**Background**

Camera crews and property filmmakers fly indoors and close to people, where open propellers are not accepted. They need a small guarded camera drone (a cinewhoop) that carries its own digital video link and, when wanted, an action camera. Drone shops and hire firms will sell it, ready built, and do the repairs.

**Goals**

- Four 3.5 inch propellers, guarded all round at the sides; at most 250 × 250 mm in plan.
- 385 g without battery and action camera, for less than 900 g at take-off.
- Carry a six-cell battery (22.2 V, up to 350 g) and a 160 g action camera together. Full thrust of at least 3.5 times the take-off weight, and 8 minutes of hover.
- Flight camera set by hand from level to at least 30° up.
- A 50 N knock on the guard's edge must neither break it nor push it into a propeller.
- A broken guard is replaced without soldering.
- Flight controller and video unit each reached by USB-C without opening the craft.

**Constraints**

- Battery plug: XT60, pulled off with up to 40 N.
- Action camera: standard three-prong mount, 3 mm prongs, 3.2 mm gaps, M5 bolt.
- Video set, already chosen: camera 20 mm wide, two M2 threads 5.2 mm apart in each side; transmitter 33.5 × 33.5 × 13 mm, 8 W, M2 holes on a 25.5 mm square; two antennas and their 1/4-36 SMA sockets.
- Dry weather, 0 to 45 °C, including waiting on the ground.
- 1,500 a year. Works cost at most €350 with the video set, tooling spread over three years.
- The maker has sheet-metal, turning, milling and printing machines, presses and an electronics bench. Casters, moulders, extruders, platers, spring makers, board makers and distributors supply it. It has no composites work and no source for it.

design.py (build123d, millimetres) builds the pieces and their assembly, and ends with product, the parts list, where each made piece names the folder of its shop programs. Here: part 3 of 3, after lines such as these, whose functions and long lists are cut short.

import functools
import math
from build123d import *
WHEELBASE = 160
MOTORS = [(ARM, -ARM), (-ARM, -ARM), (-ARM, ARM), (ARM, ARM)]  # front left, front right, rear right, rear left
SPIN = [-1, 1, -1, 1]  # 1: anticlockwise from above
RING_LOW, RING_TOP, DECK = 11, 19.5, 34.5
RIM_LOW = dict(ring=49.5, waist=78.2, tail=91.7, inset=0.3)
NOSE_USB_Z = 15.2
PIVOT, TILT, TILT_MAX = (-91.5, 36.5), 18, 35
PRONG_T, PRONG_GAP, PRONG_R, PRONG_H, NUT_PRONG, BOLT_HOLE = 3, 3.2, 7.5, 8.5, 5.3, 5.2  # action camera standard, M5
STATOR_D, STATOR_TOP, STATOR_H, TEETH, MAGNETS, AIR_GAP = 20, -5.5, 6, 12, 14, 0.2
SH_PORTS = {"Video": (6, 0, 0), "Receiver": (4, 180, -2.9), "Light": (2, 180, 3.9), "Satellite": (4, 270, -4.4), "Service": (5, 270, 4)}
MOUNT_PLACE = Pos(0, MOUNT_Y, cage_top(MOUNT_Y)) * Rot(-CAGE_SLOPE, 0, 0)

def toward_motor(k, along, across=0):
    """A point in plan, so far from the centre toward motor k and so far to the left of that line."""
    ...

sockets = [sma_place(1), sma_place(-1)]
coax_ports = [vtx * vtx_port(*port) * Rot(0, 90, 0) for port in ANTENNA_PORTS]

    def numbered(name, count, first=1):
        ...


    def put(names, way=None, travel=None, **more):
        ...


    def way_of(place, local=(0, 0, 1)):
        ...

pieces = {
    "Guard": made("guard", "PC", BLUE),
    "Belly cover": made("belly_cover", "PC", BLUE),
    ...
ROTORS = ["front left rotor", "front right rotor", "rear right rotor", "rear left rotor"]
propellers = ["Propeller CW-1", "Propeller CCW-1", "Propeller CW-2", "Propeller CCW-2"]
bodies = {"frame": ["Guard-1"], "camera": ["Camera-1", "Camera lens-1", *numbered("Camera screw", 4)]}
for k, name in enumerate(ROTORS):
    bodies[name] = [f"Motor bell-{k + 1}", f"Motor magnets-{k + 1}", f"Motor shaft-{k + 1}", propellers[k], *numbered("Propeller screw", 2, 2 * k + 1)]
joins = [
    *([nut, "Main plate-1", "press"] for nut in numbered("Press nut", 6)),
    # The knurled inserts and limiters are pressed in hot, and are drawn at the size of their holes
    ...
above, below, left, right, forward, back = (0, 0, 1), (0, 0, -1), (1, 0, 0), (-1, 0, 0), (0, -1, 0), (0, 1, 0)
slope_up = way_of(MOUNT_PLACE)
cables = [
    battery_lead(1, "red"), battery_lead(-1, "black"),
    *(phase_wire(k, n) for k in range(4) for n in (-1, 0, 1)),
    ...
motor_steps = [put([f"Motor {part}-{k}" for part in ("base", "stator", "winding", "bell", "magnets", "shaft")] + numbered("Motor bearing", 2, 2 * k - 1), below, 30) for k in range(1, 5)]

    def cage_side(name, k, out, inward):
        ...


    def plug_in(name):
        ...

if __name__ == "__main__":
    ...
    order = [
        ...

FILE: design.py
        {"group": "top", "steps": [
            put("Main plate-1"),
            put(numbered("Press nut", 6), below, 6),
            *motor_steps,
            put(numbered("Motor screw", 15), above, 10),
            put(["Dipole-1", "Receiver-1", "Beeper-1"], below, 20),
            put("Dipole clip-1", above, 10),
            put("Clip screw-1", above, 12),
            put(["XT60 housing-1", "XT60 pin-1", "XT60 pin-2"], below, 10),
            put(numbered("Plug screw", 2) + numbered("Top USB screw", 2), above, 14),
            put(numbered("USB spacer", 2), below, 10),
            {"group": "top port", "steps": [put("Top USB board-1"), put("Top USB socket-1", above, 10)]},
            put("@top port", below, 12),
            put(numbered("Lock nut", 2), below, 6),
            put(numbered("Stack post", 4), below, 10),
            put(numbered("Board screw", 4), above, 12),
            {"group": "controller", "steps": [put("Main board-1"), put(numbered("Grommet", 4), below, 10), put(["Capacitor-1", *(f"{name} socket-1" for name in SH_PORTS)], below, 10)]},
            put("@controller", below, 20),
            put(numbered("Wire tape", 4), below, 6),
            *map(plug_in, ("Video", "Receiver", "Service")),
            put("Strap bridge-1", above, 10),
            put(numbered("Bridge screw", 4), above, 12),
            put("Battery pad-1", above, 6),
            {"group": "cage", "steps": [
                put("Action mount-1"),
                put("Mount nut-1", left, 8),
                put("Satellite module-1", [-v for v in slope_up], 10),
                put(numbered("Cross post", 2), left, 30),
                cage_side("right", 2, right, left),
                put("@right side", right, 15),
                put(numbered("Cage screw", 2, 3), right, 12),
                put("Camera damper-2", left, 30),
                put(["Camera-1", "Camera lens-1"], left, 30),
                put("Camera damper-1", left, 10),
                cage_side("left", 1, left, right),
                put("@left side", left, 15),
                put(numbered("Cage screw", 2), left, 12),
                put(numbered("Camera screw", 2), left, 12),
                put(numbered("Camera screw", 2, 3), right, 12)]},
            put("@cage", path=[[0, 0, 1], [0, -14, 0], [0, 0, 40]]),
            put(numbered("Rear ear screw", 2), above, 14),
            put("Nose post-1", left, 8),
            put("Nose post-2", right, 8),
            put(numbered("Front ear screw", 2), above, 14),
            put("Lead grommet-1", below, 8),
            plug_in("Satellite"),
            put("Video transmitter-1", below, 20),
            put(numbered("Transmitter screw", 4), below, 18),
            *map(plug_in, ("Transmitter", "Camera"))]},
        put("@top", above, 50),
        put(["Tail screw-1", *numbered("Side screw", 4)], above, 12),
        *map(plug_in, ("Light", "Nose")),
        *(put(f"Coax plug-{k}", way_of(port), 5) for k, port in enumerate(coax_ports, 1)),
        put("Belly cover-1", below, 25),
        put(numbered("Belly screw", 3) + numbered("Nose screw", 2), below, 20),
        *(put([f"Antenna plug-{k}", f"Antenna-{k}"], way_of(place), 15) for k, place in enumerate(sockets, 1)),
        put(propellers, below, 20),
        put(numbered("Propeller screw", 8), below, 12),
        put("Strap buckle-1", above, 10),  # it is sewn to the strap's end and comes with it
        put(["Strap-1", "Strap ribbon-1"], in_place="threaded"),
    ]

    def spin(turns):
        return {name: hand * 360 * turns for name, hand in zip(ROTORS, SPIN)}

    action_bolt = list((MOUNT_PLACE * Pos(0, 0, PRONG_H)).position)
    product = {
        "name": "3.5 inch cinewhoop FPV drone",
        "yearly": 1500,
        "pieces": pieces,
        "bodies": bodies,
        "joins": joins,
        "joints": [
            *({"name": name, "type": "hinge", "on": "frame", "moves": name, "at": [x, y, DECK + STATOR_TOP - STATOR_H / 2], "axis": [0, 0, 1]} for name, (x, y) in zip(ROTORS, MOTORS)),
            {"name": "camera tilt", "type": "hinge", "on": "frame", "moves": "camera", "at": [0, *PIVOT], "axis": [-1, 0, 0],
             "range": [-TILT, TILT_MAX - TILT], "holds_by": ["Camera damper-1", "Camera-1"]}],
        "stops": [{"joint": "camera tilt", "at": end, "between": ["Camera screw-2", "Camera damper-1"]} for end in (-TILT, TILT_MAX - TILT)],
        # 4.87 mN m an amp over 0.55 A of idle current: 6 A lasting, 17 A peak. The speed is unloaded, 1960 rpm a volt at 22.2 V.
        # A propeller takes 17 A at 32,700 rpm and then lifts 8.7 N; 920 g hover at 16,700 rpm and 4.8 A.
        "drives": [{"joint": name, "by": [f"Motor stator-{k}", f"Motor bell-{k}"], "rated": 0.026, "peak": 0.08, "speed": 261000} for k, name in enumerate(ROTORS, 1)],
        "tools": [{"on": "Action mount-1", "at": action_bolt, "payload_kg": 0.16}],
        "balances": True,  # it flies
        "carries": [{"on": ["Battery pad-1"], "newtons": 14}],  # a pack of 350 g at the 4 g of full thrust
        "cables": cables,
        "order": order,
        "show": [
            {"move": {"camera tilt": -TILT}, "seconds": 0.7},
            {"move": {"camera tilt": TILT_MAX - TILT}, "seconds": 1},
            {"move": {"camera tilt": 0}, "seconds": 0.5},
            {"light": True, "seconds": 0.3},
            {"move": spin(1), "seconds": 1.2},
            {"move": spin(8), "seconds": 2.8, "steady": True}],
        "spec": {"grams": 385, "volts": 22.2, "size": [218, 220, None], "loads": [
            *({"on": f"Motor base-{k}", "newtons": 9, "way": list(above)} for k in range(1, 5)),  # full thrust
            {"on": "Action mount-1", "newtons": 6.5, "way": list(below), "at": action_bolt},  # the action camera at 4 g
            {"on": "XT60 housing-1", "newtons": 40, "way": list(above)},  # the battery's plug is pulled
            {"on": "Guard-1", "newtons": 50, "way": [-1, 1, 0], "at": [*toward_motor(0, WHEELBASE / 2 + RIM_LOW["ring"]), NOSE_USB_Z]}]},  # a knock on a ring
    }
